Hi, we need a reusable box that carries 25 silicon wafers of 300 mm from the wafer maker to the chip plant and opens at the front, straight onto the plant's load port. Today the plants repack on arrival and pick up dust doing it. Plan on 100,000 a year. Wafers lie flat at the port but travel upright, with the box on its back, and they mustn't rattle. No metal and no grease anywhere. People want to count the wafers without opening it.

The plant's equipment fixes a lot. Heights count from the plane at the feet of the port's three pins (SEMI E57): 12 mm across, 13 high, two at 115 either side of the wafer axis and 80 forward, one 120 behind. Wafers sit at a 10 mm pitch, the first at 44 ±0.5. The door is 365 x 307 (SEMI E62), its face 166 in front of the axis and its middle 166.5 up, in a frame of 387 x 329. Two port keys, 13.5 x 5, sit 129 either side of the middle. They make a quarter turn with 1.7 N m each at most, then carry the door away, pulling up to 20 N each. The port pushes the door shut with only 9 N. A hoist grips a 142 mm square flange (SEMI E47.1) with its top at 337, and starts at 1 m/s². Conveyors and forks take the box under its sides, and the port feels for info plugs beside the rear pin.

Keep it under 8 kg full, and inside a carton cell of 430 x 370 x 375 mm. It's stored at 5 to 70 °C, washed between trips, and flown in holds that drop to 750 mbar within 20 minutes. It has to survive a 30 g drop onto the door. We mould plastics and rubber, machine and print in house, and have regular suppliers for sheet metal, castings, formed sheet, filters and cleanroom packing.

**Design reasoning**

**1. What the wafers, hoist and aircraft ask**

- A wafer 0.775 mm thick weighs 128 g, so 25 weigh 3.2 kg. The 8 kg limit leaves 4.8 kg for the box, which calls for thin walls with ribs.
- Hoist: 8 kg x (9.8 + 1) m/s² = 86 N. I design for 90 N.
- Drop onto the door: 3.2 kg x 30 g = 940 N from the wafers alone.
- Flight: the seal encloses about 360 x 302 mm. A fall of 260 mbar would push the door with 2.8 kN if the box were airtight. It must breathe.

**2. Wafers that lie loose at the port and sit clamped in transit**

A robot needs wafers resting freely on shelves. In transit they must touch only at their edges. Pressing them while they still lie on the shelves would be simpler, but they would rub there throughout the journey.

So the closing door moves them. Spring bars on the door push each wafer 3.5 mm back into V grooves behind it. The groove roots lie 2.5 mm above the shelf plane, so the wafer climbs the 55 degree flanks and its middle rises 2.1 mm. Grooves at x ±45 and ±100 hold it sideways too, and carry it when the box lies on its back. The groove roots are centred on the door's height, so the door fits the box either way up.

Each bar has two V pads with mouths of ±3.8 mm, which catch a wafer 2.1 mm off centre. Their roots stand 1.5 mm into the seated wafer's outline. I estimate 4 N a wafer, three times its weight, still to be tested.

**3. One clear shell, with separate fittings under and over it**

A separate wafer rack would add its own fit to the ±0.5 mm slot height, and its joints would hold wash water. Shelves and grooves are therefore part of the shell. It is clear polycarbonate (PC), 3.5 mm thick: the wafers can be counted, and it stays stiff at 70 °C.

The hoist flange can't be part of that moulding. Its brim overhangs its neck by 20 mm and would trap a tool slide drawn upward. The base grooves are separate too, because their ridges must be hollow from behind for an even wall.

Metal screws are barred, so both pieces slide 21 mm under four hooks each, and two fingers snap in front of the first pair. The roof hooks stand 14 mm in front of the axis and 34 mm behind it. The door's weight brings the centre of gravity forward to about the front pair, so at 90 N each front hook takes about 90 / 2 = 45 N. Acting at the lip's tip, 8.4 mm from the middle of a stem of 15.7 x 2.8 mm, that is about 19 MPa. Long ribs carry the pull from the hooks to the frame and back wall. An info pad with six plug cups snaps onto the base plate.

The standard frame is already 387 mm wide, so the conveyor rails stop at the same width.

**4. A door that keeps its latches outside the clean room**

Latches inside the door would need shafts through the wall, and their wear dust would reach the wafers. Instead the door is a tray. Its 3 mm sealed wall runs 22 mm behind the face at the latches and comes forward in the middle, which makes room behind it for the spring bars. The port's pin holes are blind.

The seal is an endless lip of TPE. A solid cord would need a closer gap all round the door. The lip stands 5 mm high and bends 1.5 mm when a door rib lands on the frame's step. I expect a full box to hold the door off by 0.2 mm, with 0.1 mm more of bow. That leaves 1.2 mm of bend.

**5. Nine newtons to shut it, a hundred to clamp it**

The wafers push back with 25 x 4 = 100 N, and the port pushes with 9 N. Straight bolts would meet a door that still stands proud and miss their pockets. So each of four latch tips is a cranked lever:

- Its chamfered nose enters the frame's pocket while the door stands up to 8 mm out.
- Its crank then climbs a sill in the door's rim by 4.6 mm, and the rocking nose levers the door home.
- The crank is steep while the wafers slide and flatter while they are clamped.

One key must drive two tips. A pinion and racks would do that, but a push on the tips could turn them back. A cam with two spiral slots moves both arms 9.5 mm over 80 degrees and dwells for 5 degrees at each end. Latched, a tip reaches 7 mm past the frame's inner face. Fully drawn, it lies 2 mm inside the door's edge.

Arms and tips are acetal and the cams are PTFE-filled PC, which run dry on each other. The turned key bears on the back of the latch cover. 20 N in the middle of a 70 mm span gives 350 N mm, or about 10 MPa beside the key slot.

**6. Breathing through a filter**

The box holds about 24 litres. Losing 260 mbar in 20 minutes means roughly 0.35 l/min. A bought membrane capsule in a silicone sleeve sits in a 12 mm hole in the door wall. I expect about 1 l/min at 20 mbar.

**7. Making it at 100,000 a year**

This volume pays for moulds throughout, and moulding gives the 25 slots in one shot.

- **Shell:** injection moulded PC. The core leaves through the door opening, so the shelves thicken from 1.1 mm in front to 3.3 mm at the back. Two slides form base and roof.
- **Door:** injection moulded PC with four slides for the rim. No slide reaches inside the sealed wall, so the eight posts that hold the spring bars are moulded straight and heat-formed into heads.
- **Base plate, flange, info pad, covers, cams:** injection moulded PC, cored to even walls.
- **Retainer (the spring bars):** injection moulded PC, with the parting line clear of the V pads.
- **Arms and tips:** injection moulded acetal with integral pins.
- **Gasket:** injection moulded TPE in one endless ring.
- **Vent sleeve:** pressed silicone, post-cured to drive off siloxanes.
- **Bought:** the 10 mm filter capsule.

**8. Assembly**

1. Wash and dry all mouldings.
2. Slide the base plate onto the shell and snap on the info pad.
3. Slide on the flange.
4. Push the filter into its sleeve and the sleeve into the door.
5. Press in the gasket, lay in the retainer and form the eight heads.
6. Thread the tips through the door's rim, then lay in cams and arms in the unlatched position.
7. Snap in the covers.
8. Set the door in the frame of the empty box, latch it, and test torque and leakage.

**9. Check against the brief**

- 25 wafers, pitch 10, first at 44: met as drawn. The ±0.5 is to be measured on mouldings.
- Port pins, door, frame and flange sizes: met as drawn, at ±115/80 and 120, 365 x 307, 387 x 329 and 142 mm.
- Conveyors, forks, info plugs: drawn, with rails 2 mm over the datum and six cups. Their places are to be checked against SEMI E47.1, and the plugs modelled.
- Size: met, 387 x 333 x 336 mm in 430 x 370 x 375.
- Mass: met, about 3.7 kg empty and 6.9 kg full, against 8.
- Key torque of 1.7 N m: to be tested. I estimate 1.1 at a friction of 0.2 and 1.5 at 0.25. At 0.3 it would fail, so worn or badly rinsed latches are the risk. A flatter crank or softer bars must allow for them.
- Key pull of 20 N: the cover bears it at about 10 MPa, a sixth of PC's yield. The hold of its snap barbs is to be tested.
- Hoist: the hooks see about 19 MPa, a third of PC's yield. The lip's sharp inner corner adds a peak, so it needs a radius. The flange's slotted floor is to be tested, and so is the rise of the roof hooks, which I estimate at 1 to 2 mm.
- No metal, no grease, wafers visible: met, by dry plastics and rubber and a clear shell.
- 5 to 70 °C and washing: PC softens near 145 °C and acetal melts near 165 °C. Hot alkaline water attacks PC, so the buyer must specify the wash. Creep of bars and gasket at 70 °C is to be tested.
- Flight: to be tested.
- 30 g drop: to be tested. The wafers put 235 N on each tip, 12.4 mm beyond the sill, which is about 37 MPa there and about 40 MPa in the steep part of the crank. The door and its fittings, about 1 kg, add some 75 N a tip if the packing leaves the door's face free. That makes about 53 MPa, close to acetal's yield, so the packing, not yet designed, must bear on the door too.
- Sealing and rattle: to be tested.
- Port push of 9 N: to be tested. The bars meet the wafers 3.5 + 1.5 + 2.1 = 7.1 mm out, within the noses' 8 mm.
- Reuse: the buyer must give the number of trips for a life test.

One more point is open: the outer rear grooves start about 1 mm behind a resting wafer, so the robot must centre wafers within that, half the room that the upper teeth leave. Unless the buyer confirms that his robots can, the lower flanks must start further back.

design.py (build123d, millimetres) builds the pieces and their assembly, and ends with product, the parts list, where each made piece names the folder of its shop programs. Its other words: bodies: what moves as one, the first standing still; joins: how the copies of a body hold; joints: a tree, each at 0 in the pose drawn; after: joints that move first; holds_by: the pair that keeps a setting, or hand, or load; stops: copies that meet at the end of a range; followers: pushed along until they touch; order: each copy with the way it comes from, and how far; show: about six seconds of the product at work; set: formed after fitting; comes_out: pulls right out; pushed: stays until it is moved on; bends: pressed aside as the other moves; limbs: a latch, tab or flap that bends as part of its piece; carries: the load of its use; yearly: how many are made in a year; spec: the ratings, loads, sizes and flows of such a product; turn: leaves its place by turning.

FILE: design.py
"""Front opening shipping box for 25 wafers of 300 mm."""
from math import asin, atan2, cos, degrees, hypot, radians, sqrt, tan

from build123d import *


WALL, SHEET, DRAFT, PLAY = 3.5, 3, 0.6, 0.3  # shell wall, other walls, draft of deep walls, running play

# Body pieces are drawn upright, from the wafers' axis in the datum plane, with the door toward -y.
FACE, MID, HEIGHT = 166, 166.5, 337  # door face and centre to SEMI M31
WAFER_R, SLOTS, PITCH, FIRST, SET_DOWN_R = 150, 25, 10, 44, 152  # SEMI M31 wafer slots and the robot's room
STEP, FRAME_W, FRAME_GAP = 32, 11, 0.5  # depth of the seal step; SEMI M31 frame, 387 x 329
LEAD_IN = 1.5  # chamfers on the frame's mouth and on the door's back flange
FRAME_RIBS_X, FRAME_RIBS_Z = (18.5, 60), (20, 60)
POCKET_RIB = 17  # open pockets between straight ribs, which the slides can draw
ROOM_H, BACK = 139, 156.5  # half height of the room at the step; inside of the back wall
ROOM = [(168, -145), (167.5, -100), (153.7, -78), (152.5, 52), (141.5, 68), (141, 114), (106, BACK)]  # half plan
SHELF_TIP, SHELF_ROOT, SHELF_FRONT, SHELF_BACK, LAND_X = 143, 156, -46, 72, 146
COMBS, FLANK, SEAT = (45, 100), 55, 3.5  # rear V grooves, into which the door pushes the wafers back by SEAT
WEBS = (27, 81)  # brace the outer combs, above and below the middle
RAIL_IN, RAIL_OUT, RAIL_END, RAIL_T, RAIL_WEB, FORK_X, FORK_D = 175, 193.5, 97, 4.4, 38, 186, 8
RAIL_TAPER = 2.5  # the conveyor rails thin toward the back, for draft
LUG_X, LUG_L, LIP, LUG_TAPER, SHIFT = 38, 16, 7, 0.16, 21  # hooks under which plate and flange slide home by SHIFT
BASE_LUGS, ROOF_LUGS = (-65, 45), (-14, 34)
ROOF_RIBS, ROOF_CROSS, ROOF_END = (47, 60, 80), -56, 148  # carry the hoist's pull to frame and back wall
PINS, APEX = [(115, -80), (-115, -80), (0, 120)], 14.5  # SEMI E57 kinematic coupling
CREST, SOLE = 1, 2  # the grooves' ridges clear the datum by CREST, rails and pad by SOLE
RIDGE = (-39, 7)  # ends of a V groove, from its pin outward
PLATE_Z, PLATE_HALF, PLATE_FRONT, PLATE_BACK, PLATE_ARM = 17, 50, -98, 148, 50
CLAMP, CLAMP_SLOT = (19, -36, 31), (32, 12)  # pocket for the port's clamp: half width, front, back
PAD_FRONT, PAD_BACK, PAD_H, PAD_T = 80, 167, 13, 2
PAD = [(0, 139), (23, 139), (25, PAD_FRONT), (84, PAD_FRONT), (84, 107), (74, 117), (73, PAD_BACK)]
PAD_CUPS = [(38, 150, 18, 13), (58, 120, 18, 7), (68, 96, 20, 7)]  # x, y, diameter, depth; the deep ones stand on the plate
PAD_RECESS, PAD_NOTCH = (18, 9), (3.5, 6)  # half width, depth
PEG_AT, PEG_D, PEG_GAP = [(39, 94), (34, 120)], 10, 8
FLANGE, BRIM, NECK, NECK_Z, CONE_R = 142, 8, 102, 322, 17.5  # robotic flange, 142 square to SEMI E47.1

# Door pieces are drawn from the middle of the door's face, with z pointing out of the box.
DOOR_W, DOOR_H, DOOR_R = 365, 307, 21  # SEMI E62
KEY_X, KEY_SLOT = 129, (14.2, 5.4)  # SEMI E62 latch keys
REG_X, REG_Y, REG_D, REG_DEPTH, SUCTION_R = 70, 105, 9.4, 12, 28.5  # SEMI E62 registration pins
FLOOR, RIM_OUT, RIM_IN = 22, 9.7, 12.5  # depth of the latch wells; rim wall, in from the door's edge
RIM_RIBS_X, RIM_RIBS_Y = (0, 40, KEY_X - 19, KEY_X + 19), (60,)
GROOVE, GROOVE_TOP, SQUEEZE = (8.1, 10.7), 28.5, 1.5  # gasket groove; how far the step bends the lip
PLATEAU, MIDDLE_RIB, CROSS_RIB = 84, (11, 13.5), 40  # the middle ribs' x, and the depth at which they stop the bars in a drop
VENT, VENT_D, FILTER_D, VENT_BAY, GUARD_R = (89, -108), 12, 10, (74, -72), 31
BAR, BAR_Z, PAD_X, RAIL_X = 2.2, 6, (12, 31), (48.5, 57.5)  # retainer: bar, its depth, V pads, rails
TAB_X, TABS, TAB_L = 61.5, (-94, -33, 33, 94), 18
TAB_PLAY, FENCE_Z = (0.4, 0.05, 0.05, 0.4), 9.5  # the middle tabs set the retainer in register with the slots
POST_D, HEAD = 3, (5.4, 2.1)  # the posts that hold the tabs, and their heads
V_DEPTH, PRELOAD = 3.8, 1.5  # the pads' V roots stand so far into the seated wafers, which gives about 4 N on each
CAM_R, CAM_Z, PIVOT_R, TURN, DWELL = 34, 9.1, 9, 90, 5
STOP_R, STOP_T = 20, 3.2  # ribs on cam and door that end the turn
PIN_R, PIN_D, EYE_R, STROKE = 29, 5, 5.5, 9.5  # follower pin as latched
WELL = (11, 11, 17)  # finger well: x, and y at the top and at the foot of its ramp
DETENT, CATCH = 58, 0.8  # the tooth's angle, and how deep it drops into the cover's ring
KEY_LAG = 8  # a narrow key leaves the cam up to so many degrees short of its stop, so the notches are that long
KEY_FLARE = (1.3, 0.6, 2)  # at the socket's sides and ends, and its depth: an entering key turns the cam into line
ARM_W, ARM_Z, ARM_T = 26, 6.3, 2.5
TONGUE = (96, 107, 121)  # root, step and end of the arm's tongue
HINGE_Y, HINGE_Z, HINGE_D = 116, 14.5, 4
GUIDE_Z = ARM_Z - 0.05  # under load the arm bears on the cover, so most of its play lies behind it
TIP_W, TIP_T, TIP_END, NOSE_Z, NOSE = 17.5, 7, 161, 6.3, (4.5, 2.8)
CRANK = [(141.6, 4.6), (145.6, 3.2), (149, 0)]  # y, and drop behind the nose: steep while the wafers slide, flat while they are clamped
COVER_T, COVER_END, RING_R, BOSS_R, WAIST = 2.5, 140.2, 35.3, 20, (24, 60)
BARB_Z, LEG, LEG_GAP = 17, 3, 5  # depth of the cover's barbs; the snap legs at its ends
BRIDGES = [(-60, 60), (69, 80), (120, COVER_END)]
WINGS = [(20, -60), (38, -26), (38, 26), (20, 60)]
WINDOWS, END_WINDOW, DIMPLES = (20.5, 85), 127, (54, 135)
FEET, FOOT, WING_PIN = (65, 92, 118), (44, 12), (31.5, 42)
HOOKS, HOOK_X, HOOK_H, HOOK_BITE = (74, 102, 128), 15.8, 8, 0.5  # door hooks beside the cover, whose walls are pinched to free it

LIFT = MID - FIRST - PITCH * (SLOTS - 1) / 2  # V roots over the shelves: centred on the door, which so fits either way up
RIM_Y, COVER_X, SILL = DOOR_H / 2 - RIM_IN, ARM_W / 2 + PLAY, -NOSE_Z - CRANK[0][1] - TIP_T
DOOR_PLANE = Plane.XZ.offset(FACE).shift_origin((0, -FACE, MID))
GROOVES = [Pos(x, y) * Rot(Z=degrees(atan2(y, x))) for x, y in PINS]
SUCKERS = [(REG_X, REG_Y), (-REG_X, REG_Y), (-REG_X, -REG_Y)]  # the vent takes the fourth place
SIDES = (1, -1)
PEGS = [(s * x, y) for x, y in PEG_AT for s in SIDES]
DIMPLED = [(s * sum(RAIL_X) / 2, y, 2.4 - BAR_Z) for y in TABS for s in SIDES]
STAND, HANG = (Align.CENTER, Align.CENTER, Align.MIN), (Align.CENTER, Align.CENTER, Align.MAX)


def both(points):
    """A half outline and its mirror image across x = 0."""
    return points + [(-x, y) for x, y in reversed(points) if x]


def four(x, y):
    return [(i * x, j * y) for i in SIDES for j in SIDES]


def ring(section):
    """A section (in from the edge, z) swept round the door's outline."""
    with BuildPart() as part:
        with BuildSketch() as outline:
            RectangleRounded(DOOR_W, DOOR_H, DOOR_R)
        with BuildSketch(Plane.YZ) as profile:
            Polygon(*[(DOOR_H / 2 - u, z) for u, z in section], align=None)
        sweep(profile.sketch, outline.wire())
    return part.part


def frustum(start, end):
    """A drafted block between two level rectangles, each (x0, x1, y0, y1, z)."""
    (x0, x1, y0, y1, z0), (u0, u1, v0, v1, z1) = sorted([(*sorted(r[:2]), *sorted(r[2:4]), r[4]) for r in (start, end)], key=lambda r: r[4])
    with BuildPart() as part:
        with Locations(Pos(x0, y1, z0) * Rot(X=90)):
            add(Solid.make_wedge(x1 - x0, z1 - z0, y1 - y0, u0 - x0, y1 - v1, u1 - x0, y1 - v0))
    return part.part


def block(x0, x1, y0, y1, z0, z1, draft=1):
    """A rib, boss or pocket that narrows from z0 to z1."""
    d = abs(z1 - z0) * tan(radians(draft))
    (x0, x1), (y0, y1) = sorted((x0, x1)), sorted((y0, y1))
    return frustum((x0, x1, y0, y1, z0), (x0 + d, x1 - d, y0 + d, y1 - d, z1))


def half_height(y):
    return ROOM_H - (y + FACE - STEP) * tan(radians(DRAFT))


def skin(side):
    """The outside of the shell's roof (1) or base (-1), facing out."""
    return Plane((0, 0, MID + side * (half_height(0) + WALL)), (1, 0, 0), (0, tan(radians(DRAFT)), side))


def tub(grow):
    """The room for the wafers, or with grow = WALL the outside of the shell."""
    with BuildPart() as part:
        with BuildSketch() as plan:
            Polygon(*both(ROOM), align=None)
            fillet(plan.vertices().filter_by(lambda v: v.Y > ROOM[0][1]), 14)
            if grow:
                offset(amount=grow, kind=Kind.INTERSECTION)
        extrude(amount=2 * MID)
        for side in SIDES:
            split(bisect_by=skin(side).offset(grow - WALL), keep=Keep.BOTTOM)
        fillet([e for e in part.edges() if abs(e.center().Z - MID) > 100 and e.center().Y > ROOM[0][1] + 1], 6.5 + grow)
        if grow:
            split(bisect_by=DOOR_PLANE.offset(-STEP - 1), keep=Keep.BOTTOM)
    return part.part


def shelf():
    """A tapered shelf with a narrow, level land for the wafer at z = 0."""
    with BuildPart() as part:
        for y, tip, top, bottom in ((SHELF_FRONT, SHELF_TIP + 1.2, -0.9, -2), (SHELF_BACK, SHELF_TIP, 0.2, -3.1)):
            with BuildSketch(Plane.XZ.offset(-y)):
                Polygon((tip, bottom), (SHELF_ROOT, bottom), (SHELF_ROOT, top), (tip, top), align=None)
        loft(ruled=True)
        with BuildSketch(Plane.YZ.offset(LAND_X)):
            Polygon((SHELF_FRONT + 2, -1.2), (SHELF_BACK - 10, -1.2), (SHELF_BACK - 10, 0), (SHELF_FRONT + 10, 0), align=None)
        extrude(amount=0.5)
    return part.part


def comb(x):
    """A fin from base to roof with a V groove along each seated wafer's edge. The teeth stay outside the robot's room;
    the lower flanks run on under the shelves' level, so that the wafers climb them and slide back."""
    angle, slope, root = asin(x / WAFER_R), tan(radians(FLANK)), WAFER_R + 0.2
    tooth, foot = SET_DOWN_R - SEAT * cos(angle), LIFT + 0.8
    groove = [(tooth, -PITCH / 2), (root - foot / slope, -foot), (root, 0), (tooth, (root - tooth) * slope)]
    teeth = [(r, z + FIRST + LIFT + k * PITCH) for k in range(SLOTS) for r, z in groove]
    with BuildPart() as part:
        with BuildSketch(Plane.YZ):
            Polygon((tooth, 0), *teeth, (tooth, 2 * MID), (2 * BACK, 2 * MID), (2 * BACK, 0), align=None)
        extrude(amount=x / 2, both=True)
    fin = block(x - 1.7, x + 1.7, 0, 2 * MID, -BACK - 2, 10 - WAFER_R * cos(angle), DRAFT)
    return (Pos(0, SEAT) * Rot(Z=-degrees(angle)) * part.part) & (Rot(X=90) * fin)


def roof_ribs():
    """One side's ribs on the roof: long ones, on which the robotic flange slides, tied across at its hooks and in front of it."""
    root, top = MID + half_height(0), NECK_Z - SHEET
    ribs = [frustum((x - 1.3, x + 1.3, STEP + 2 - FACE, ROOF_END, root), (x - 1.1, x + 1.1, STEP + 2 - FACE, ROOF_END - 15, top)) for x in ROOF_RIBS]
    ties = [(-1, ROOF_CROSS), *[(LUG_X + 1, y) for y in ROOF_LUGS]]
    return ribs + [block(x, ROOF_RIBS[-1], y - 1.3, y + 1.3, root, top - 0.5) for x, y in ties]


def conveyor_rail():
    """A level running face with a fork pin hole, on a slanted web."""
    with BuildPart() as part:
        for y, taper in ((-FACE, 0), (RAIL_END, RAIL_TAPER)):
            t, edge, root = RAIL_T - taper, RAIL_OUT - taper, RAIL_IN - RAIL_WEB
            with BuildSketch(Plane.XZ.offset(-y)):
                Polygon((RAIL_IN, SOLE), (edge, SOLE), (edge, SOLE + t), (RAIL_IN + 0.4 * t, SOLE + t),
                        (root + 1.4 * t, SOLE + RAIL_WEB), (root, SOLE + RAIL_WEB), align=None)
        loft(ruled=True)
        with BuildSketch():
            with BuildLine():
                bend = TangentArc((RAIL_OUT - 2, RAIL_END - 45), (RAIL_IN + 2, RAIL_END), tangent=(0, 1))
                Polyline(bend @ 1, (RAIL_OUT + 5, RAIL_END), (RAIL_OUT + 5, RAIL_END - 45), bend @ 0)
            make_face()
            with Locations((FORK_X, 0)):
                Circle(FORK_D / 2)
        extrude(amount=10, dir=(0, 0, 1), mode=Mode.SUBTRACT)
    return part.part


def lugs(rows, level):
    """Hooks under which the coupling plate or the robotic flange slides; their throats open toward the back."""
    with BuildPart() as part:
        for k, y in enumerate(rows):
            add(block(LUG_X - LIP, LUG_X + SHEET, y - LUG_L / 2, y + LUG_L / 2, 28, level - SHEET, DRAFT))
            throat = [(0, LUG_X + j * LUG_TAPER, level - j * LUG_TAPER, 30, -y - (j - k - 0.5) * LUG_L) for j in (k, k + 1)]
            add(Rot(X=90) * frustum(*throat), mode=Mode.SUBTRACT)
    return part.part


def pockets():
    """Four windows in the frame, whose front walls take the latch tips."""
    nose, w = NOSE_Z - FACE, TIP_W / 2 + 2
    return [block(x - w, x + w, nose - 0.13, nose + 12, MID + 1.05 * z, MID + z) for x, z in four(KEY_X, DOOR_H / 2)]


def frame_rib():
    with BuildPart() as part:
        for z, root, high in ((-2, 1.5, FRAME_W - PLAY), (-STEP - 2, 1.1, FRAME_W - 3)):
            with BuildSketch(Plane.XY.offset(z)):
                Polygon(*both([(root, 2), (root - 0.02 * (high - 2), high)]), align=None)
        loft(ruled=True)
    return part.part


def keyholes(rows):
    """Windows for the hooks, each with a slot; in the first row a barbed finger snaps in front of the stem."""
    lip, out, stem, front = LUG_X - LIP - 0.5, LUG_X + SHEET + 0.1, LUG_L / 2, -LUG_L / 2 - SHIFT - 0.5
    finger = [(out, -stem - 4), (out - 0.9, -stem - 0.8), (out - 0.9, -stem - 0.2), (out + 2, -stem - 0.2), (out + 2, front),
              (out + 4, front), (out + 4, 1.5 - stem), (out, 1.5 - stem)]
    slot = [(out, stem), (LUG_X - 0.1, stem), (LUG_X - 0.1, -stem), (lip, -stem), (lip, front), (out, front)]
    with BuildSketch() as sketch:
        for y, points in zip(rows, (slot + finger, slot)):
            with Locations((0, y)):
                Polygon(*points, align=None)
        mirror(about=Plane.YZ)
    return sketch.sketch


def thumb_tabs(rows, z0, z1):
    """Two thumbs spread the fingers by these, and slide the piece off."""
    out, end = LUG_X + SHEET + 0.1, rows[0] - LUG_L / 2 - 0.2
    return [block(s * out, s * (out + 2), end - 7, end, z0, z1) for s in SIDES]


def rim_places(xs, ys):
    """Places on the door's outline, y pointing out: along top and bottom, along the sides, and at the corners."""
    across = [Rot(Z=a) * Pos(s * x, DOOR_H / 2) for a in (0, 180) for x in xs for s in SIDES if x or s > 0]
    down = [Rot(Z=a) * Pos(s * y, DOOR_W / 2) for a in (90, 270) for y in ys for s in SIDES]
    corners = [Pos(i * (DOOR_W / 2 - DOOR_R), j * (DOOR_H / 2 - DOOR_R)) * Rot(Z=degrees(atan2(-i, j))) * Pos(0, DOOR_R) for i, j in four(1, 1)]
    return across + down + corners


def make_shell():
    """One moulding: tub, door frame, shelves, rear grooves, conveyor rails, hooks and roof ribs."""
    gap = -FRAME_GAP
    with BuildPart() as fittings:  # shelves and rear grooves
        with Locations(*[(0, 0, FIRST + k * PITCH) for k in range(SLOTS)]):
            add(shelf())
        add([comb(x) for x in COMBS])
        with Locations(*[Pos(Z=MID + s * z) * Rot(X=90) for z in WEBS for s in SIDES]):
            add(block(COMBS[1], SHELF_ROOT, -1.4, 1.4, -BACK - 2, -SEAT - 6 - sqrt(WAFER_R**2 - COMBS[1] ** 2), DRAFT))
        add(tub(1), mode=Mode.INTERSECT)
        mirror(about=Plane.YZ)
    with BuildPart() as frame:  # sealing face, wall and step, with ribs behind
        add(ring([(gap - LEAD_IN, 0), (gap, -2.5), (gap + 0.35, -STEP), (17, -STEP), (17, -STEP - WALL), (gap + 0.35 - WALL, -STEP - WALL),
                  (gap - WALL, -WALL), (-FRAME_W, -2.8), (-FRAME_W, 0)]))
        with Locations(*rim_places((*FRAME_RIBS_X, KEY_X - POCKET_RIB, KEY_X + POCKET_RIB), FRAME_RIBS_Z)):
            add(frame_rib())
    with BuildPart() as part:
        add([conveyor_rail(), lugs(BASE_LUGS, PLATE_Z), lugs(ROOF_LUGS, 2 * MID - NECK_Z).mirror(Plane.XY.offset(MID)), *roof_ribs()])
        mirror(about=Plane.YZ)
        with BuildSketch(DOOR_PLANE):
            RectangleRounded(DOOR_W + 5, DOOR_H + 5, DOOR_R + 2.5)
        extrude(amount=-STEP - 1, mode=Mode.SUBTRACT)
        add([tub(WALL), DOOR_PLANE * frame.part])
        add([tub(0), *pockets()], mode=Mode.SUBTRACT)
        add(fittings.part)
    return part.part


def plate_plan():
    with BuildSketch() as plan:
        Polygon(*both([(PLATE_HALF, PLATE_FRONT), (PLATE_HALF, PLATE_BACK)]), align=None)
        for x, y in PINS[:2]:
            with Locations(Rot(Z=degrees(atan2(y, x)))):
                Rectangle(hypot(x, y) + RIDGE[1] + 9, PLATE_ARM, align=(Align.MIN, Align.CENTER))
        fillet(plan.vertices(), 6)
    return plan.sketch


def plate_hollows():
    """The room behind the ridges of the V grooves and in the clamp pocket."""
    top, mouth, (r0, r1), (w, y0, y1) = PLATE_Z + SHEET + 0.5, APEX - CREST, RIDGE, CLAMP
    with BuildPart() as part:
        for s in SIDES:
            with Locations(*GROOVES):
                add(frustum((r0 - 2.8, r1 + 2.8, s * (APEX + 4 - top), s * (mouth + 5.8), top),
                            (r0 + 2, r1 - 2, s * (mouth + 1), s * (mouth + 2), CREST + SHEET)))
        add(block(2.8 - w, w - 2.8, y0 + 2.8, y1 - 2.8, top, CREST + SHEET, 5))
    return part.part


def make_coupling_plate():
    """Y-shaped base with three V grooves between hollow ridges, and a pocket for the port's clamp."""
    back, mouth, (r0, r1), (w, y0, y1) = PLATE_Z + SHEET, APEX - CREST, RIDGE, CLAMP
    with BuildPart() as part:
        with BuildSketch(Plane.XY.offset(PLATE_Z)):
            add(plate_plan())
        extrude(amount=12, taper=-1)
        with BuildSketch(Plane.XY.offset(back)):
            add(plate_plan())
            offset(amount=-2.5)
        extrude(amount=12, taper=-1, mode=Mode.SUBTRACT)
        split(bisect_by=skin(-1), keep=Keep.TOP)  # the skirt bears on the shell
        for s in SIDES:
            with Locations(*GROOVES):
                add(frustum((r0 - 5, r1 + 5, s * (APEX - PLATE_Z - 1), s * (mouth + 8), PLATE_Z + 1), (r0, r1, s * mouth, s * (mouth + 4), CREST)))
        add(block(-w, w, y0, y1, PLATE_Z + 1, CREST, 5))
        add(plate_hollows(), mode=Mode.SUBTRACT)
        with BuildSketch():
            SlotOverall(*CLAMP_SLOT, rotation=90)
            add(keyholes(BASE_LUGS))
            with Locations(*PEGS):
                with GridLocations(PEG_GAP + 3, 0, 2, 1):
                    Rectangle(3, 4)
        extrude(amount=back, dir=(0, 0, 1), mode=Mode.SUBTRACT)
        add(thumb_tabs(BASE_LUGS, PLATE_Z, PLATE_Z - 6))
    return part.part


def pad_plan():
    with BuildSketch() as plan:
        Polygon(*both(PAD), align=None)
        fillet(plan.vertices().filter_by(lambda v: v.Y < 90), 16)
        fillet(plan.vertices().filter_by(lambda v: 100 < v.Y < 120), 8)
        fillet(plan.vertices().filter_by(lambda v: v.Y > 130 and abs(v.X) > 1), 3)
    return plan.sketch


def peg_bore():
    """The hollow of a peg, through which the mould reaches its barbs."""
    with BuildPart() as part:
        with Locations((0, 0, SOLE)):
            Cone(PEG_D / 2, PEG_GAP / 2 - 0.2, PLATE_Z - SOLE, align=STAND)
        add(block(-PEG_GAP / 2 - 0.4, PEG_GAP / 2 + 0.4, -2.3, 2.3, SOLE, PLATE_Z + SHEET + 0.2))
    return part.part


def peg():
    """A slit peg; its two barbed legs straddle a bridge of the coupling plate."""
    leg, barb, back, end = PEG_GAP / 2 + 1.9, PEG_GAP / 2 - 0.6, PLATE_Z + SHEET, PLATE_Z + 2 * SHEET
    with BuildPart() as part:
        with Locations((0, 0, SOLE)):
            Cone(PEG_D / 2 + 1.8, PEG_D / 2 + 1.1, PLATE_Z - SOLE, align=STAND)
        add(block(-leg, leg, -1.9, 1.9, PLATE_Z, end))
        add(block(-1.7, 1.7, -PEG_D, PEG_D, end, SOLE + 6), mode=Mode.SUBTRACT)
        add(frustum((-barb - 1.2, barb + 1.2, -3, 3, end), (-barb, barb, -3, 3, back)), mode=Mode.SUBTRACT)
    return part.part


def make_info_pad():
    """White U round the rear groove, with cups for the info plugs, a notched recess and four hollow pegs."""
    (w, deep), (notch, notch_deep), bridge = PAD_RECESS, PAD_NOTCH, PAD[0][1]
    with BuildPart() as part:
        with BuildSketch(Plane.XY.offset(SOLE)):
            add(pad_plan())
        extrude(amount=PAD_H, dir=(0, 0, 1), taper=-1)
        add(block(-w, w, bridge - 5, PAD_BACK - PAD_T, SOLE - 1, SOLE + deep), mode=Mode.SUBTRACT)
        add(block(-notch, notch, bridge, PAD_BACK + 5, SOLE - 1, SOLE + notch_deep), mode=Mode.SUBTRACT)
        with BuildPart(mode=Mode.SUBTRACT):
            with BuildSketch(Plane.XY.offset(SOLE + PAD_T)):
                add(pad_plan())
                offset(amount=-PAD_T)
            extrude(amount=PAD_H, dir=(0, 0, 1), taper=-1)
            add(block(-w - PAD_T, w + PAD_T, bridge - 5, PAD_BACK, SOLE - 1, SOLE + deep + PAD_T), mode=Mode.SUBTRACT)
        for x, y, d, depth in PAD_CUPS:
            with Locations((x, y, SOLE), (-x, y, SOLE)):
                Cone(d / 2 + 1.8, d / 2 + 1.5, depth + PAD_T, align=STAND)
                Cone(d / 2, d / 2 - 0.3, depth, align=STAND, mode=Mode.SUBTRACT)
        with Locations(*PEGS):
            add(peg())
            add(peg_bore(), mode=Mode.SUBTRACT)
    return part.part


def make_robotic_flange():
    """A square hat whose brim the hoist grips, with a centring cone."""
    floor = NECK_Z - SHEET
    with BuildPart() as part:
        for inset, z, mode in ((0, HEIGHT, Mode.ADD), (2.5, HEIGHT - SHEET, Mode.SUBTRACT)):
            with BuildSketch(Plane.XY.offset(z)):
                RectangleRounded(FLANGE - 2 * inset, FLANGE - 2 * inset, 6 - inset)
                with PolarLocations(FLANGE / 2, 4):
                    Rectangle(7 + 2 * inset, 7 + 2 * inset, rotation=45, mode=Mode.SUBTRACT)
            extrude(amount=-BRIM, taper=-1 if inset else 1, mode=mode)
        for size, z0, z1, mode in ((NECK, HEIGHT - 1, floor, Mode.ADD), (NECK - 2 * SHEET, HEIGHT, NECK_Z, Mode.SUBTRACT)):
            with BuildSketch(Plane.XY.offset(z0)):
                RectangleRounded(size, size, size / 2 - 45)
            extrude(amount=z1 - z0, taper=DRAFT, mode=mode)
        with BuildSketch(Plane.XY.offset(NECK_Z)):
            add(keyholes(ROOF_LUGS))
            Circle(CONE_R + 3.5)
        extrude(amount=-SHEET, mode=Mode.SUBTRACT)
        add(thumb_tabs(ROOF_LUGS, NECK_Z, NECK_Z + 6))
        with BuildSketch(Plane.XZ):
            cone = [(5.5, 0), (0, 0), (-11.5, -11.5), (-11.5, -14), (-9.8, -14), (1.2, -SHEET), (2.6, -SHEET)]
            Polygon((CONE_R + 3, floor), (CONE_R + 6, floor), *[(CONE_R + r, HEIGHT + z) for r, z in cone], align=None)
        revolve(axis=Axis.Z)
    return part.part


def plateau(inset, top):
    """The raised middle of the door, with suction faces round the pins; inset, the room behind it."""
    x, y, bay_x, bay_y = PLATEAU - inset, RIM_Y + 1 - 0.75 * inset, VENT_BAY[0] - inset, VENT_BAY[1] + inset
    depth = FLOOR + (SHEET if inset else 1) - top
    with BuildPart() as part:
        with BuildSketch(Plane.XY.offset(-top)):
            Polygon((-x, -y), (bay_x, -y), (bay_x, bay_y), (x, bay_y), (x, y), (-x, y), align=None)
        extrude(amount=-depth, taper=-1)
        with Locations(*[(i, j, -top) for i, j in SUCKERS]):
            Cone(SUCTION_R - inset + 0.5, SUCTION_R - inset, depth, align=HANG)
    return part.part


def latch_seat():
    """Half of what carries a latch on the door: runners, the cover's hooks and pins, and the cam's stops."""
    with BuildPart() as part:
        for s in SIDES:
            add(block(s * 10.3, s * 12.4, CAM_R + 3, HOOKS[-1] + 2, -FLOOR, -HINGE_Z - HINGE_D / 2 - 0.2 - PLAY))
            add([block(s * (HOOK_X - 0.1), s * (HOOK_X + 4), y - 1.5, y + 1.5, -FLOOR, HOOK_H - FLOOR) for y in HOOKS])
            with Locations((s * WING_PIN[0], WING_PIN[1], -FLOOR)):
                Cylinder(1.5, COVER_T, align=STAND)
            add(Rot(Z=90 + s * TURN / 2) * block(PIVOT_R + 3, STOP_R, s * (STOP_T / 2 - 0.08), s * 1.5 * STOP_T, -FLOOR, 2.5 - FLOOR, 0))
    return part.part


def latch_port():
    """Windows in the door's rim: one for the tip, flared to its crank, and two for the cover's end barbs, in line with the hooks' throats."""
    with BuildPart() as part:
        with BuildSketch(Plane.YZ.shift_origin((0, RIM_Y, SILL - 0.03))):
            Polygon((-1, 0), (0.9, 0), (4, -0.5), (4, TIP_T + 4), (0.2, TIP_T + 0.5), (-1, TIP_T + 0.5), align=None)
        extrude(amount=TIP_W / 2 + PLAY, both=True)
        for s in SIDES:
            ends = ((HOOKS[0] - 2, 0.2, 3.3), (RIM_Y + 4, 0.9, 4.7))  # y, play beside the barbs, height
            add(Rot(X=90) * frustum(*[(s * COVER_X, s * (HOOK_X + HOOK_BITE + play), 0.05 - BARB_Z, -BARB_Z - high, -y) for y, play, high in ends]))
    return part.part


def door_ribs(formed):
    """Behind the plateau: stiffening ribs, and a stepped rib for each rail of the retainer. Its ledge carries the rail, its fence takes
    the bars' thrust, and the gaps in the fence take the tabs, each under a post's head."""
    (middle, deep), rail = MIDDLE_RIB, RAIL_X[1]
    ends = [-RIM_Y, *[y + s * (TAB_L / 2 + play) for y, play in zip(TABS, TAB_PLAY) for s in (-1, 1)], RIM_Y]
    with BuildPart() as part:
        add([block(x0, x1, -RIM_Y, RIM_Y, -SHEET, -z) for x0, x1, z in
             ((-1, 1, 4.5), (middle - 1.1, middle + 1.1, deep), (rail - 1.3, rail + 1.7, BAR_Z), (REG_X - 1, REG_X + 1, 10))])
        add([block(rail, rail + 1.7, y0, y1, -SHEET, -FENCE_Z) for y0, y1 in zip(ends[::2], ends[1::2])])
        add([block(rail + 1, REG_X, y, y + 1.8 * (-1) ** k, -SHEET, -FENCE_Z) for k, y in enumerate(ends[1:-1], 1)])
        with Locations(*[(0, y) for y in TABS]):
            add(post(formed))
        mirror(about=Plane.YZ)
        for x, y in [*four(PLATEAU - 1, CROSS_RIB), *[(x * (1 + (SUCTION_R - 1) / REG_X), y) for x, y in SUCKERS]]:
            add(block(REG_X * x / abs(x), x, y - 1, y + 1, -SHEET, -SHEET - 6))
    return part.part


def door_gussets():
    """From the latches' hooks to the rim and to the plateau; round the vent, a rib and a guard instead."""
    with BuildPart() as part:
        for far in (DOOR_W / 2 - RIM_IN + 1, PLATEAU - 1):
            near = KEY_X + (COVER_X + 5) * (1 if far > KEY_X else -1)
            for i, y in [*four(1, HOOKS[0]), *four(1, HOOKS[2])]:
                if far > KEY_X or i < 0 or y > 0:
                    add(frustum((i * near, i * far, y - 1.1, y + 1.1, -FLOOR), (i * (far + (near - far) / 12), i * far, y - 0.8, y + 0.8, -2)))
        add(block(PLATEAU - 1, VENT_BAY[0] + GUARD_R, VENT_BAY[1] + 2, VENT_BAY[1] + 4.4, -FLOOR, -2, DRAFT))
        with BuildSketch(Plane.XY.offset(-FLOOR)):
            SlotArc(CenterArc((VENT_BAY[0], -REG_Y), GUARD_R, -70, 100, mode=Mode.PRIVATE), 2.4)
        extrude(amount=FLOOR - 2, dir=(0, 0, 1), taper=DRAFT)
    return part.part


def pin_holes(grow):
    """A hole and a slot for the port's registration pins."""
    with BuildSketch() as sketch:
        with Locations((REG_X, REG_Y)):
            Circle(REG_D / 2 + grow)
        with Locations((-REG_X, -REG_Y)):
            SlotCenterToCenter(3, REG_D + 2 * grow, rotation=degrees(atan2(REG_Y, REG_X)))
    return sketch.sketch


def make_door(formed=True):
    """A tray whose sealed wall keeps the latches outside and the retainer inside; formed: with the heads of the retainer's posts."""
    back, (g0, g1) = -FLOOR - SHEET, GROOVE
    halves = [Pos(s * KEY_X, 0) * Rot(Z=a) for s in SIDES for a in (0, 180)]
    with BuildPart() as part:
        add(ring([(0, 0), (RIM_IN, 0), (RIM_IN + 0.3, -FLOOR), (16, -FLOOR), (16, back),  # face and wall of the rim
                  (g1 + 2.2, back), (g1 + 2, -STEP), (g1 + 0.1, -STEP), (g1, back),  # rib that stops the door on the frame's step
                  (g0, back), (g0 - 0.05, -GROOVE_TOP), (g0 - 1.9, -GROOVE_TOP), (g0 - 2, back),  # outer wall of the gasket groove
                  (0.2 + LEAD_IN, back), (0.2, back + 1.7), (0.2, -FLOOR - 0.3), (RIM_OUT, -FLOOR), (RIM_OUT, -SHEET), (0, 0.3 - SHEET)]))  # channel
        with BuildSketch(Plane.XY.offset(-FLOOR)):
            RectangleRounded(DOOR_W - 30, DOOR_H - 30, DOOR_R - 15)
            with Locations(VENT):
                Circle(VENT_D / 2, mode=Mode.SUBTRACT)
        extrude(amount=-SHEET)
        add([plateau(0, 0), door_gussets()])
        add(plateau(SHEET, SHEET), mode=Mode.SUBTRACT)
        with Locations(*halves):
            add(latch_seat())
            add(latch_port(), mode=Mode.SUBTRACT)
        with Locations(*[(s * KEY_X, 0, -FLOOR) for s in SIDES]):  # cam pivots
            Cone(PIVOT_R + 0.1, PIVOT_R, FLOOR - CAM_Z - SHEET - 0.1, align=STAND)
            Cone(PIVOT_R - 2.1, PIVOT_R - 2, FLOOR - CAM_Z - SHEET - 0.1, align=STAND, mode=Mode.SUBTRACT)
        with Locations(*rim_places(RIM_RIBS_X, RIM_RIBS_Y)):
            add(Rot(X=-90) * block(-1.1, 1.1, 1, FLOOR + 2, -RIM_OUT - 1, -0.5))
        add(door_ribs(formed))
        for grow, mode in ((2.5, Mode.ADD), (0, Mode.SUBTRACT)):  # blind, since the wall is sealed
            with BuildSketch():
                add(pin_holes(grow))
            extrude(amount=-REG_DEPTH - grow, taper=DRAFT, mode=mode)
    return part.part


def post(formed):
    """A post whose head holds one tab and leaves it room to tilt; the retainer bows out from under it, and a new one snaps in over its cone.
    No slide reaches inside the sealed wall, so the head is heat-formed."""
    stem = BAR_Z + BAR + PLAY - SHEET
    with BuildPart() as part:
        with Locations((TAB_X + 0.2 + POST_D / 2, 0, -SHEET)):
            Cylinder(POST_D / 2, stem if formed else stem + 1.5 * POST_D, align=HANG)
            if formed:
                with Locations((0, 0, -stem)):
                    Cone(POST_D / 2 + 0.2, HEAD[0] / 2, HEAD[1], align=HANG)
    return part.part


def make_gasket():
    """Endless lip seal, drawn free: two beads wedge the root in its groove and the lip bends on the step."""
    (g0, g1), z, tip = GROOVE, -GROOVE_TOP, -STEP - SQUEEZE
    flank = [(0.1, z + 1.2), (0.3, z + 2), (-0.2, z + 3)]
    root = [(g0 - 0.1, z), *[(g0 - u, v) for u, v in flank], *[(g1 + u, v) for u, v in reversed(flank)], (g1 + 0.1, z - 1.2)]
    return ring([*root, (5.5, z - 1.2), (3, tip), (2.2, tip), (2, tip + 0.6), (5, z)])


def bar_line():
    """The door side of a retainer bar, from the middle out: it bows back to a pad that lies along the seated wafer's edge."""
    pad = [(x, sqrt(WAFER_R**2 - x**2) - FACE - SEAT + BAR - PRELOAD) for x in PAD_X]
    return [(0, -BAR_Z - 2), (5, -BAR_Z - 2), *pad, (PAD_X[1] + 5, -BAR_Z - 1.5), (PAD_X[1] + 8, -BAR_Z), (TAB_X, -BAR_Z)]


def make_retainer():
    """A spring bar with two V pads for each wafer, between two rails with tabs."""
    line, end = bar_line(), PITCH * SLOTS / 2
    (x0, z0), (x1, z1) = line[2:4]
    thick = BAR + V_DEPTH
    inner = [(TAB_X, -BAR_Z - BAR), (x1 + 8.6, -BAR_Z - BAR), (x1 + 6.9, -BAR_Z - 3), (x1 + 2, z1 - 1), (x1, z1 - thick),
             (x0 - 1, z0 - thick), (x0 - 1.8, z0 - 1.2), (3.8, -BAR_Z - 2 - BAR), (0, -BAR_Z - 2 - BAR)]
    with BuildPart() as bar:
        with BuildSketch(Plane.XZ):
            Polygon(*line, *inner, align=None)
        extrude(amount=PITCH / 2, both=True)
        with BuildSketch(Plane.XY.offset(-BAR_Z)):
            half = [(-5, 3.6), (6, 3.6), (x0 - 2, 4.6), (x1 + 2, 4.6), (x1 + 4, 3.6), (RAIL_X[0] + 1, 3.6)]
            Polygon(*half, *[(x, -y) for x, y in reversed(half)], align=None)
        extrude(amount=25, dir=(0, 0, -1), taper=DRAFT, mode=Mode.INTERSECT)
        with BuildSketch(Plane((x0, 0, z0), (0, 1, 0), (x1 - x0, 0, z1 - z0))):  # V for the wafer's edge
            Polygon((0, -BAR), (-V_DEPTH - 1, -thick - 1), (V_DEPTH + 1, -thick - 1), align=None)
        extrude(amount=25, both=True, mode=Mode.SUBTRACT)
    with BuildPart() as part:
        with GridLocations(0, PITCH, 1, SLOTS):
            add(bar.part)
        with BuildSketch(Plane.XY.offset(-BAR_Z)):
            with Locations((RAIL_X[0], 0)):
                Rectangle(RAIL_X[1] - RAIL_X[0], 2 * end + 6, align=(Align.MIN, Align.CENTER))
            with Locations(*[(TAB_X, y) for y in TABS]):
                Rectangle(5, TAB_L, align=(Align.MAX, Align.CENTER))
        extrude(amount=-BAR)
        mirror(about=Plane.YZ)
        with Locations(*DIMPLED):
            Sphere(3, mode=Mode.SUBTRACT)
    return part.part


def cam_cup(inset):
    """The cam's outside, with two ramped finger wells; inset, the room in it."""
    x, y0, y1 = WELL
    top, foot = -CAM_Z - 1.5 * inset, -FLOOR + 5
    with BuildPart() as part:
        with Locations((0, 0, top)):
            Cone(CAM_R - inset + 0.15, CAM_R - inset, top + FLOOR - PLAY, align=HANG)
        with BuildPart(mode=Mode.PRIVATE) as well:
            add(frustum((x - inset, 40, y0 - 1.5 * inset, 40, -CAM_Z), (x - inset + 0.2, 40, y1 - 0.75 * inset, 40, foot - inset)))
        with PolarLocations(0, 2):
            add(well.part, mode=Mode.SUBTRACT)
    return part.part


def bump(grow, longer=0):
    """The detent's tooth, or its notch: a 45 degree flank holds the cam latched; a 25 degree flank leads when the leaf's free end does."""
    tip, half = RING_R + CATCH + grow, 0.2 + grow + longer / 2
    with BuildSketch() as sketch:
        Polygon((tip - 3, -half - 3), (tip, -half), (tip, half), (tip - 2.6, half + 2.6 / tan(radians(25))), align=None)
    return sketch.sketch


def make_cam():
    """Drawn latched. Each spiral slot has a dwell at either end; two leaves, each with a tooth, hold both ends of the turn."""
    x, _, y1 = WELL
    with BuildPart() as part:
        add(cam_cup(0))
        add(cam_cup(2), mode=Mode.SUBTRACT)
        with BuildSketch(Plane.XY.offset(PLAY - FLOOR)):
            with PolarLocations(0, 2, DETENT):
                add(bump(0))
        extrude(amount=SHEET)
        with BuildSketch(Plane.XY.offset(-FLOOR)):  # frees the leaves
            with BuildSketch(mode=Mode.PRIVATE) as free:
                Circle(CAM_R - 1.8)
                with Locations((x + 0.5, y1 + 0.3)):
                    Rectangle(2, 30, align=Align.MIN)
                    Rectangle(30, 30, align=Align.MIN, mode=Mode.INTERSECT)
            with PolarLocations(0, 2):
                add(free.sketch)
        extrude(amount=6, taper=1, mode=Mode.SUBTRACT)
        with BuildSketch(Plane.XY.offset(-CAM_Z)):
            with BuildLine(mode=Mode.PRIVATE) as path:
                dwell = CenterArc((0, 0), PIN_R, 90 - 1, DWELL + 1)
                drawn = CenterArc((0, 0), PIN_R - STROKE, 90 + TURN - DWELL, DWELL + 1, mode=Mode.PRIVATE)
                TangentArc(dwell @ 1, drawn @ 0, tangent=dwell % 1)
            with PolarLocations(0, 2):
                SlotArc(path.wire(), PIN_D + 0.4)
                SlotArc(drawn, PIN_D + 0.4)
        extrude(amount=-SHEET, mode=Mode.SUBTRACT)
        with PolarLocations(0, 2, 90 + TURN / 2):  # stop ribs
            add(block(PIVOT_R + 1, STOP_R, -STOP_T / 2, STOP_T / 2, -CAM_Z - SHEET, PLAY - FLOOR, DRAFT))
        with Locations((0, 0, -CAM_Z - SHEET)):  # bearing ring, which braces the ribs
            deep = FLOOR - PLAY - CAM_Z - SHEET
            Cone(PIVOT_R + 2.3, PIVOT_R + 2.4, deep, align=HANG)
            Cone(PIVOT_R + 0.3, PIVOT_R + 0.2, deep, align=HANG, mode=Mode.SUBTRACT)
        with BuildSketch(Plane.XY.offset(-CAM_Z)):  # key socket
            RectangleRounded(KEY_SLOT[1] + 5, KEY_SLOT[0] + 5, 3)
        extrude(amount=CAM_Z - COVER_T - 0.2, taper=1)
        with BuildSketch(Plane.XY.offset(-CAM_Z - SHEET)):
            Rectangle(KEY_SLOT[1], KEY_SLOT[0])
        extrude(amount=CAM_Z + SHEET, taper=-DRAFT, mode=Mode.SUBTRACT)
        (length, width), (side, end, depth), mouth = KEY_SLOT, KEY_FLARE, -COVER_T - 0.2
        with BuildSketch(Plane.XY.offset(mouth)):
            Rectangle(width + 2 * side, length + 2 * end)
        with BuildSketch(Plane.XY.offset(mouth - depth)):
            Rectangle(width, length)
        loft(mode=Mode.SUBTRACT)
    return part.part


def make_latch_arm():
    """A channel with a follower pin at one end; at the other, notches for the tip's pins and a tongue over the hinge."""
    w, heel, end, under = ARM_W / 2, CAM_R + STROKE + 2, HINGE_Y + 15, -ARM_Z - ARM_T
    with BuildPart() as part:
        with BuildSketch(Plane.XY.offset(-ARM_Z)):
            Polygon(*both([(EYE_R, PIN_R), (7, heel), (w, heel), (w, end), (7, end), (7, HINGE_Y - 4), (5.8, HINGE_Y - 4),
                           (5.8, TONGUE[0]), (4.4, TONGUE[0]), (4.4, TONGUE[2])]), align=None)
            with Locations((0, PIN_R)):
                Circle(EYE_R)
        extrude(amount=ARM_T, dir=(0, 0, -1))
        add(block(-4, 4, TONGUE[1], TONGUE[2] - PLAY, -ARM_Z, 1.2 - ARM_Z, 10))
        for s in SIDES:
            add(block(s * (w - ARM_T), s * w, heel, end, under, -HINGE_Z - HINGE_D / 2 - 0.2))
        add(block(-w - 1, w + 1, HINGE_Y - HINGE_D / 2 - 0.2, HINGE_Y + HINGE_D / 2 + 0.2, -HINGE_Z - HINGE_D, HINGE_D / 2 - HINGE_Z), mode=Mode.SUBTRACT)
        with Locations((0, PIN_R, under)):
            Cylinder(PIN_D / 2, SHEET + PLAY, align=HANG)
            Cylinder(0.9, 2 * (SHEET + PLAY), mode=Mode.SUBTRACT)
    return part.part


def tip_body():
    """The tip's outline from the side: a tail, the crank, and a chamfered nose."""
    top, (run, drop), r = [(y, -NOSE_Z - z) for y, z in CRANK], NOSE, HINGE_D / 2
    under = [(CRANK[0][0] - 4, SILL), *[(y, z - TIP_T) for y, z in top], (CRANK[-1][0] + 5, -NOSE_Z - TIP_T)]
    with BuildPart() as part:
        with BuildSketch(Plane.YZ):
            Polygon((HINGE_Y, r - HINGE_Z), *top, (TIP_END - run, -NOSE_Z), (TIP_END, -NOSE_Z - drop), (TIP_END, -NOSE_Z - drop - 1.2),
                    *reversed(under), (HINGE_Y, -r - HINGE_Z), align=None)
        extrude(amount=TIP_W, both=True)
    return part.part


def tip_flutes():
    """Two pockets that leave three ribs under the tip's back."""
    return [Pos(Z=-SHEET) * tip_body() & block(s * 1.3, s * (TIP_W / 2 - 2.8), HINGE_Y + 4, TIP_END, -FLOOR, 0) for s in SIDES]


def make_latch_tip():
    """A cranked, ribbed lever. Going out, its nose finds the frame while the door stands up to 8 proud; the crank then climbs the sill
    of the door's port and levers the door home. Coming in, the port's front edge presses it back."""
    with BuildPart() as part:
        add(tip_body())
        with BuildSketch(Plane.XY.offset(-HINGE_Z)):
            Rectangle(TIP_W, 4 * TIP_END)
        extrude(amount=HINGE_Z, both=True, taper=1, mode=Mode.INTERSECT)
        add(tip_flutes(), mode=Mode.SUBTRACT)
        with Locations((0, HINGE_Y, -HINGE_Z)):
            Cylinder(HINGE_D / 2, ARM_W - 0.4, rotation=(0, 90, 0))
    return part.part


def cover_channel():
    return block(-COVER_X - 0.15, COVER_X + 0.15, -COVER_END - 5, COVER_END + 5, -FLOOR, -GUIDE_Z, DRAFT)


def cover_gaps():
    """Where the arms lie open between the cover's bridges."""
    return [block(-20, 20, s * y0, s * y1, 0, -GUIDE_Z - 1, 2) for (_, y0), (y1, _) in zip(BRIDGES, BRIDGES[1:]) for s in SIDES]


def make_latch_cover():
    """Bridges over cam and arms on two side walls, with wings of eight-sided outline round the cam."""
    w, guide = COVER_X + 2, -GUIDE_Z
    with BuildPart() as part:
        add(block(-w - 0.25, w + 0.25, -COVER_END - 0.25, COVER_END + 0.25, -FLOOR, 0, DRAFT))
        with BuildSketch(Plane.XY.offset(-FLOOR)):
            Polygon(*both(WINGS), align=None)
            with Locations(*[(0, s * y) for y in FEET for s in SIDES]):
                Rectangle(*FOOT)
        extrude(amount=COVER_T, dir=(0, 0, 1))
        add([cover_channel(), *cover_gaps()], mode=Mode.SUBTRACT)
        for s in SIDES:
            for y0, y1 in BRIDGES[s < 0:]:
                add(block(-COVER_X + 0.05, COVER_X - 0.05, s * (y0 + 2), s * (y1 - 2), guide - 1, -COVER_T), mode=Mode.SUBTRACT)
            add(block(-20, 20, s * (COVER_END - LEG - LEG_GAP), s * (COVER_END - LEG), -FLOOR, guide + 1, DRAFT), mode=Mode.SUBTRACT)  # frees the snap legs
            add(block(-6, 6, s * (TONGUE[2] - 3), s * (TONGUE[2] + 3), guide - 1, -COVER_T), mode=Mode.SUBTRACT)  # room for the arm's tongue
        with Locations((0, 0, -FLOOR)):
            Cone(RING_R, RING_R - 0.2, FLOOR - COVER_T, align=STAND, mode=Mode.SUBTRACT)
        with BuildSketch(Plane.XY.offset(-FLOOR)):
            for angle in (DETENT - KEY_LAG / 2, DETENT - TURN + KEY_LAG / 2):
                with PolarLocations(0, 2, angle):
                    add(bump(0.1, RING_R * radians(KEY_LAG)))
        extrude(amount=COVER_T, mode=Mode.SUBTRACT)
        with BuildSketch():  # waist and windows
            Rectangle(2 * RING_R, WAIST[1])
            Rectangle(*WAIST, mode=Mode.SUBTRACT)
            with GridLocations(*WINDOWS, 2, 2):
                Rectangle(5.5, 13)
        extrude(amount=-COVER_T, mode=Mode.SUBTRACT)
        with BuildSketch():
            Circle(BOSS_R)
        extrude(amount=-COVER_T)
        with BuildSketch():  # key slot and end windows
            RectangleRounded(KEY_SLOT[1] + 0.4, KEY_SLOT[0] + 1.5, 1)
            with PolarLocations(END_WINDOW, 2, 90):
                Trapezoid(13, 6, 65, rotation=-90)
        extrude(amount=-COVER_T, mode=Mode.SUBTRACT)
        with Locations(*[(0, s * y, 2.4) for y in DIMPLES for s in SIDES]):
            Sphere(3.2, mode=Mode.SUBTRACT)
        for s, y in [p for y in HOOKS for p in four(1, y)]:  # side barbs
            with BuildSketch(Plane.XZ.offset(-y)):
                Polygon(*[(s * (HOOK_X + u), -BARB_Z - v) for u, v in ((-1, 0), (HOOK_BITE, 0), (HOOK_BITE, 0.7), (-0.35, 3.1), (-1, 3.1))], align=None)
            extrude(amount=2.5, both=True)
        for x, s in four(COVER_X + 1.2, 1):  # end barbs
            with BuildSketch(Plane.YZ.offset(x)):
                Polygon(*[(s * (COVER_END + u), -BARB_Z - v) for u, v in ((-1, 0), (1.3, 0), (1.3, 1), (0.2, 4.3), (-1, 4.3))], align=None)
            extrude(amount=0.9, both=True)
    return part.part


def make_vent_sleeve():
    """Two flanges grip the door's wall, whose outer face is z = 0; a ring in the bore keeps the filter in."""
    r, tight, grip = VENT_D / 2, 0.25, 0.3 - SHEET
    bore = FILTER_D / 2 - tight
    with BuildPart() as part:
        with BuildSketch(Plane.XZ):
            Polygon((bore, -SHEET - 1.5), (r, -SHEET - 1.5), (r + 1, -SHEET - 0.4), (r + 1, grip), (r + tight, grip), (r + tight, 0), (r + 1.5, 0), (r + 1.5, 1.5),
                    (r + 1, 1.5), (r + 0.7, 8.5), (2, 8.5), (2, 7), (bore, 7), (bore, 4), (bore - 0.5, 3.7), (bore, 2.5), align=None)
        revolve(axis=Axis.Z)
    return part.part


def make_vent_filter():
    """A bought capsule with two spigots; the membrane in its disc is left out."""
    with BuildPart() as part:
        with Locations((0, 0, 5.5)):
            Cylinder(FILTER_D / 2, 3)
            Cylinder(2, 20)
            Cylinder(1, 20, mode=Mode.SUBTRACT)
    return part.part

BODY = Pos(0, 0, HEIGHT) * Rot(Y=180)
DOOR = Pos(0, -FACE, HEIGHT - MID) * Rot(X=90)
KEYS = [DOOR * Pos(-KEY_X, 0), DOOR * Pos(KEY_X, 0)]
ARMS = [key * Rot(Z=a) for key in KEYS for a in (0, 180)]

if __name__ == "__main__":
    cam, arm, tip, cover = make_cam(), make_latch_arm(), make_latch_tip(), make_latch_cover()
    assembly = Compound(children=[
        BODY * make_shell(),  # Shell-1
        BODY * make_coupling_plate(),  # Coupling plate-1
        BODY * make_info_pad(),  # Info pad-1
        BODY * make_robotic_flange(),  # Robotic flange-1
        DOOR * make_door(),  # Door-1
        DOOR * make_gasket(),  # Gasket-1
        DOOR * make_retainer(),  # Retainer-1
        DOOR * Pos(*VENT, -FLOOR) * make_vent_sleeve(),  # Vent sleeve-1
        DOOR * Pos(*VENT, -FLOOR) * make_vent_filter(),  # Vent filter-1
        *[place * cam for place in KEYS],  # Cam
        *[place * cover for place in KEYS],  # Latch cover
        *[place * arm for place in ARMS],  # Latch arm
        *[place * tip for place in ARMS],  # Latch tip
    ])


def at(place, *point):
    return [round(v, 3) for v in (place * Pos(*point)).position]


def way(place, *vector):
    return [round(v, 3) for v in (place * Pos(*vector)).position - place.position]


OUT, IN, UP = [0, -1, 0], [0, 1, 0], [0, 0, 1]
LEAF_X, LEAF_Y = WELL[0] + 1.5, WELL[2] + 0.6
LEAVES = [(f"detent {c}{end}", c, box, (s * sqrt((CAM_R - 1) ** 2 - LEAF_Y**2), s * LEAF_Y, 2.5 - FLOOR)) for c in (1, 2) for end, s, box in (
    ("a", 1, [[LEAF_X, LEAF_Y, -FLOOR], [CAM_R, CAM_R, -CAM_Z]]), ("b", -1, [[-CAM_R, -CAM_R, -FLOOR], [-LEAF_X, -LEAF_Y, -CAM_Z]]))]
product = {
    "name": "300 mm front opening shipping box",
    "yearly": 100000,
    "pieces": {
        "Shell": {"folder": "shell", "material": "PC", "finish": "clear"},
        "Coupling plate": {"folder": "coupling_plate", "material": "PC", "finish": "clear"},
        "Info pad": {"folder": "info_pad", "material": "PC", "finish": "white plastic"},
        "Robotic flange": {"folder": "robotic_flange", "material": "PC", "finish": "clear"},
        "Door": {"folder": "door", "material": "PC", "finish": "clear", "set": True},
        "Gasket": {"folder": "gasket", "material": "TPE", "finish": "#d8d6c4 plastic"},
        "Retainer": {"folder": "retainer", "material": "PC", "finish": "white plastic"},
        "Vent sleeve": {"folder": "vent_sleeve", "material": "silicone", "finish": "white plastic"},
        "Vent filter": {"bought": "vent filter capsule 10 mm, ePTFE HEPA membrane", "material": "PP", "finish": "white plastic", "grams": 0.4},
        "Cam": {"folder": "cam", "material": "PC", "finish": "#ece8c8 plastic"},  # PTFE-filled PC
        "Latch cover": {"folder": "latch_cover", "material": "PC", "finish": "white plastic"},
        "Latch arm": {"folder": "latch_arm", "material": "acetal (POM)", "finish": "white plastic"},
        "Latch tip": {"folder": "latch_tip", "material": "acetal (POM)", "finish": "white plastic"},
    },
    "bodies": {
        "shell": ["Shell-1", "Coupling plate-1", "Info pad-1", "Robotic flange-1"],
        "door": ["Door-1", "Gasket-1", "Retainer-1", "Vent sleeve-1", "Vent filter-1", "Latch cover-1", "Latch cover-2"],
        **{f"cam {c}": [f"Cam-{c}"] for c in (1, 2)},
        **{f"arm {k}": [f"Latch arm-{k}"] for k in (1, 2, 3, 4)},
        **{f"tip {k}": [f"Latch tip-{k}"] for k in (1, 2, 3, 4)},
    },
    "joins": [
        ["Coupling plate-1", "Shell-1", "snap"], ["Robotic flange-1", "Shell-1", "snap"], ["Info pad-1", "Coupling plate-1", "snap"],
        ["Gasket-1", "Door-1", "press"], ["Retainer-1", "Door-1", "stake"], ["Vent sleeve-1", "Door-1", "snap"], ["Vent filter-1", "Vent sleeve-1", "snap"],
        *[[f"Latch cover-{c}", "Door-1", "snap"] for c in (1, 2)],
    ],
    "joints": [
        # Only the frame's depth guides the door; beyond it the port's keys and pins carry the door
        {"name": "door", "type": "slide", "on": "shell", "moves": "door", "at": at(DOOR, 0, 0, 0), "axis": OUT, "range": [0, 100], "comes_out": True,
         "after": {"key 1": TURN, "key 2": TURN}},
        *[{"name": f"key {c}", "type": "hinge", "on": "door", "moves": f"cam {c}", "at": at(key, 0, 0, -CAM_Z), "axis": [0, 1, 0], "range": [0, TURN],
           "holds_by": [f"Cam-{c}", f"Latch cover-{c}"]} for c, key in enumerate(KEYS, 1)],
        *[{"name": f"draw {k}", "type": "slide", "on": "door", "moves": f"arm {k}", "at": at(p, 0, 80, -ARM_Z), "axis": way(p, 0, -1, 0), "range": [0, STROKE]}
          for k, p in enumerate(ARMS, 1)],
        *[{"name": f"rock {k}", "type": "hinge", "on": f"arm {k}", "moves": f"tip {k}", "at": at(p, 0, HINGE_Y, -HINGE_Z), "axis": way(p, -1, 0, 0), "range": [0, 8]}
          for k, p in enumerate(ARMS, 1)],
    ],
    "limbs": [{"name": name, "of": f"Cam-{c}", "box": box, "at": at(KEYS[c - 1], *root), "axis": OUT, "range": [0, 3.5]} for name, c, box, root in LEAVES],
    "followers": [
        *[{"joint": f"draw {k}", "between": [f"Latch arm-{k}", f"Cam-{(k + 1) // 2}"], "pushed": True} for k in (1, 2, 3, 4)],
        *[{"joint": f"rock {k}", "between": [f"Latch tip-{k}", "Door-1"], "pushed": True} for k in (1, 2, 3, 4)],
        *[{"joint": name, "between": [name, f"Latch cover-{c}"], "toward": -1} for name, c, *_ in LEAVES],
    ],
    "bends": [["Gasket-1", "Shell-1"]],
    "stops": [{"joint": "door", "at": 0, "between": ["Door-1", "Shell-1"]},
              *[{"joint": f"key {c}", "at": a, "between": [f"Cam-{c}", "Door-1"]} for c in (1, 2) for a in (0, TURN)]],
    "order": [
        {"put": ["Shell-1"]},
        {"put": ["Coupling plate-1"], "path": [[0, SHIFT, 0], [0, 0, 30]]},
        {"put": ["Info pad-1"], "from": UP, "travel": 30},
        {"put": ["Robotic flange-1"], "path": [[0, SHIFT, 0], [0, 0, -30]]},
        {"group": "door", "steps": [
            {"put": ["Door-1"]},
            {"group": "vent", "steps": [{"put": ["Vent sleeve-1"]}, {"put": ["Vent filter-1"], "from": IN, "travel": 25}]},
            {"put": ["@vent"], "from": OUT, "travel": 35},
            {"put": ["Gasket-1", "Retainer-1"], "from": IN, "travel": 35},
        ]},
        {"put": ["@door"], "from": OUT, "travel": 45},
        *[{"put": [f"Latch tip-{k}"], "turn": {"at": at(p, 0, RIM_Y + 0.5, SILL + 2.7), "axis": way(p, -1, 0, 0), "angle": 8.5},
           "path": [way(p, 0, -4.7, -0.3), way(p, 0, -4.3, -2.7), way(p, 0, -15, 2.2), [0, -30, 0]]} for k, p in enumerate(ARMS, 1)],
        {"put": ["Cam-1", "Cam-2"], "from": OUT, "travel": 30},
        {"put": [f"Latch arm-{k}" for k in (1, 2, 3, 4)], "from": OUT, "travel": 30},
        {"put": ["Latch cover-1", "Latch cover-2"], "from": OUT, "travel": 30},
    ],
    "carries": [{"on": ["Shell-1"], "newtons": 32}],
    "spec": {
        "wafer": 300, "range_c": [5, 70], "size": [387, 333, 336], "grams": 3700,
        "mates": [["Coupling plate-1", "FOUP base", at(BODY, 0, 0, 0), UP], ["Door-1", "FOUP door", at(DOOR, 0, 0, 0), OUT], ["Shell-1", "wafer slots 300"]],
        "loads": [{"joint": "key 1", "newton_metres": 1.7}, {"joint": "key 2", "newton_metres": 1.7},
                  *[{"on": f"Latch cover-{c}", "newtons": 20, "way": OUT, "at": at(key, 8, 0, 0)} for c, key in enumerate(KEYS, 1)],
                  {"on": "Robotic flange-1", "newtons": 90, "way": [0, 0, -1]}],
        "flows": [{"of": "air", "bar": 0.02, "in": at(DOOR, *VENT, 15 - FLOOR), "out": at(DOOR, *VENT, -4 - FLOOR), "bore": 2}],
        "work": [{"drive": "key 1", "by": "motor", "out": "draw 1", "travel": 9, "newtons": 45, "rated": 1700}],
    },
    "show": [{"move": {"key 1": TURN, "key 2": TURN}, "seconds": 1.5}, {"move": {"door": 100}, "seconds": 1.5},
             {"move": {"door": 0}, "seconds": 1.5}, {"move": {"key 1": 0, "key 2": 0}, "seconds": 1.5}],
}
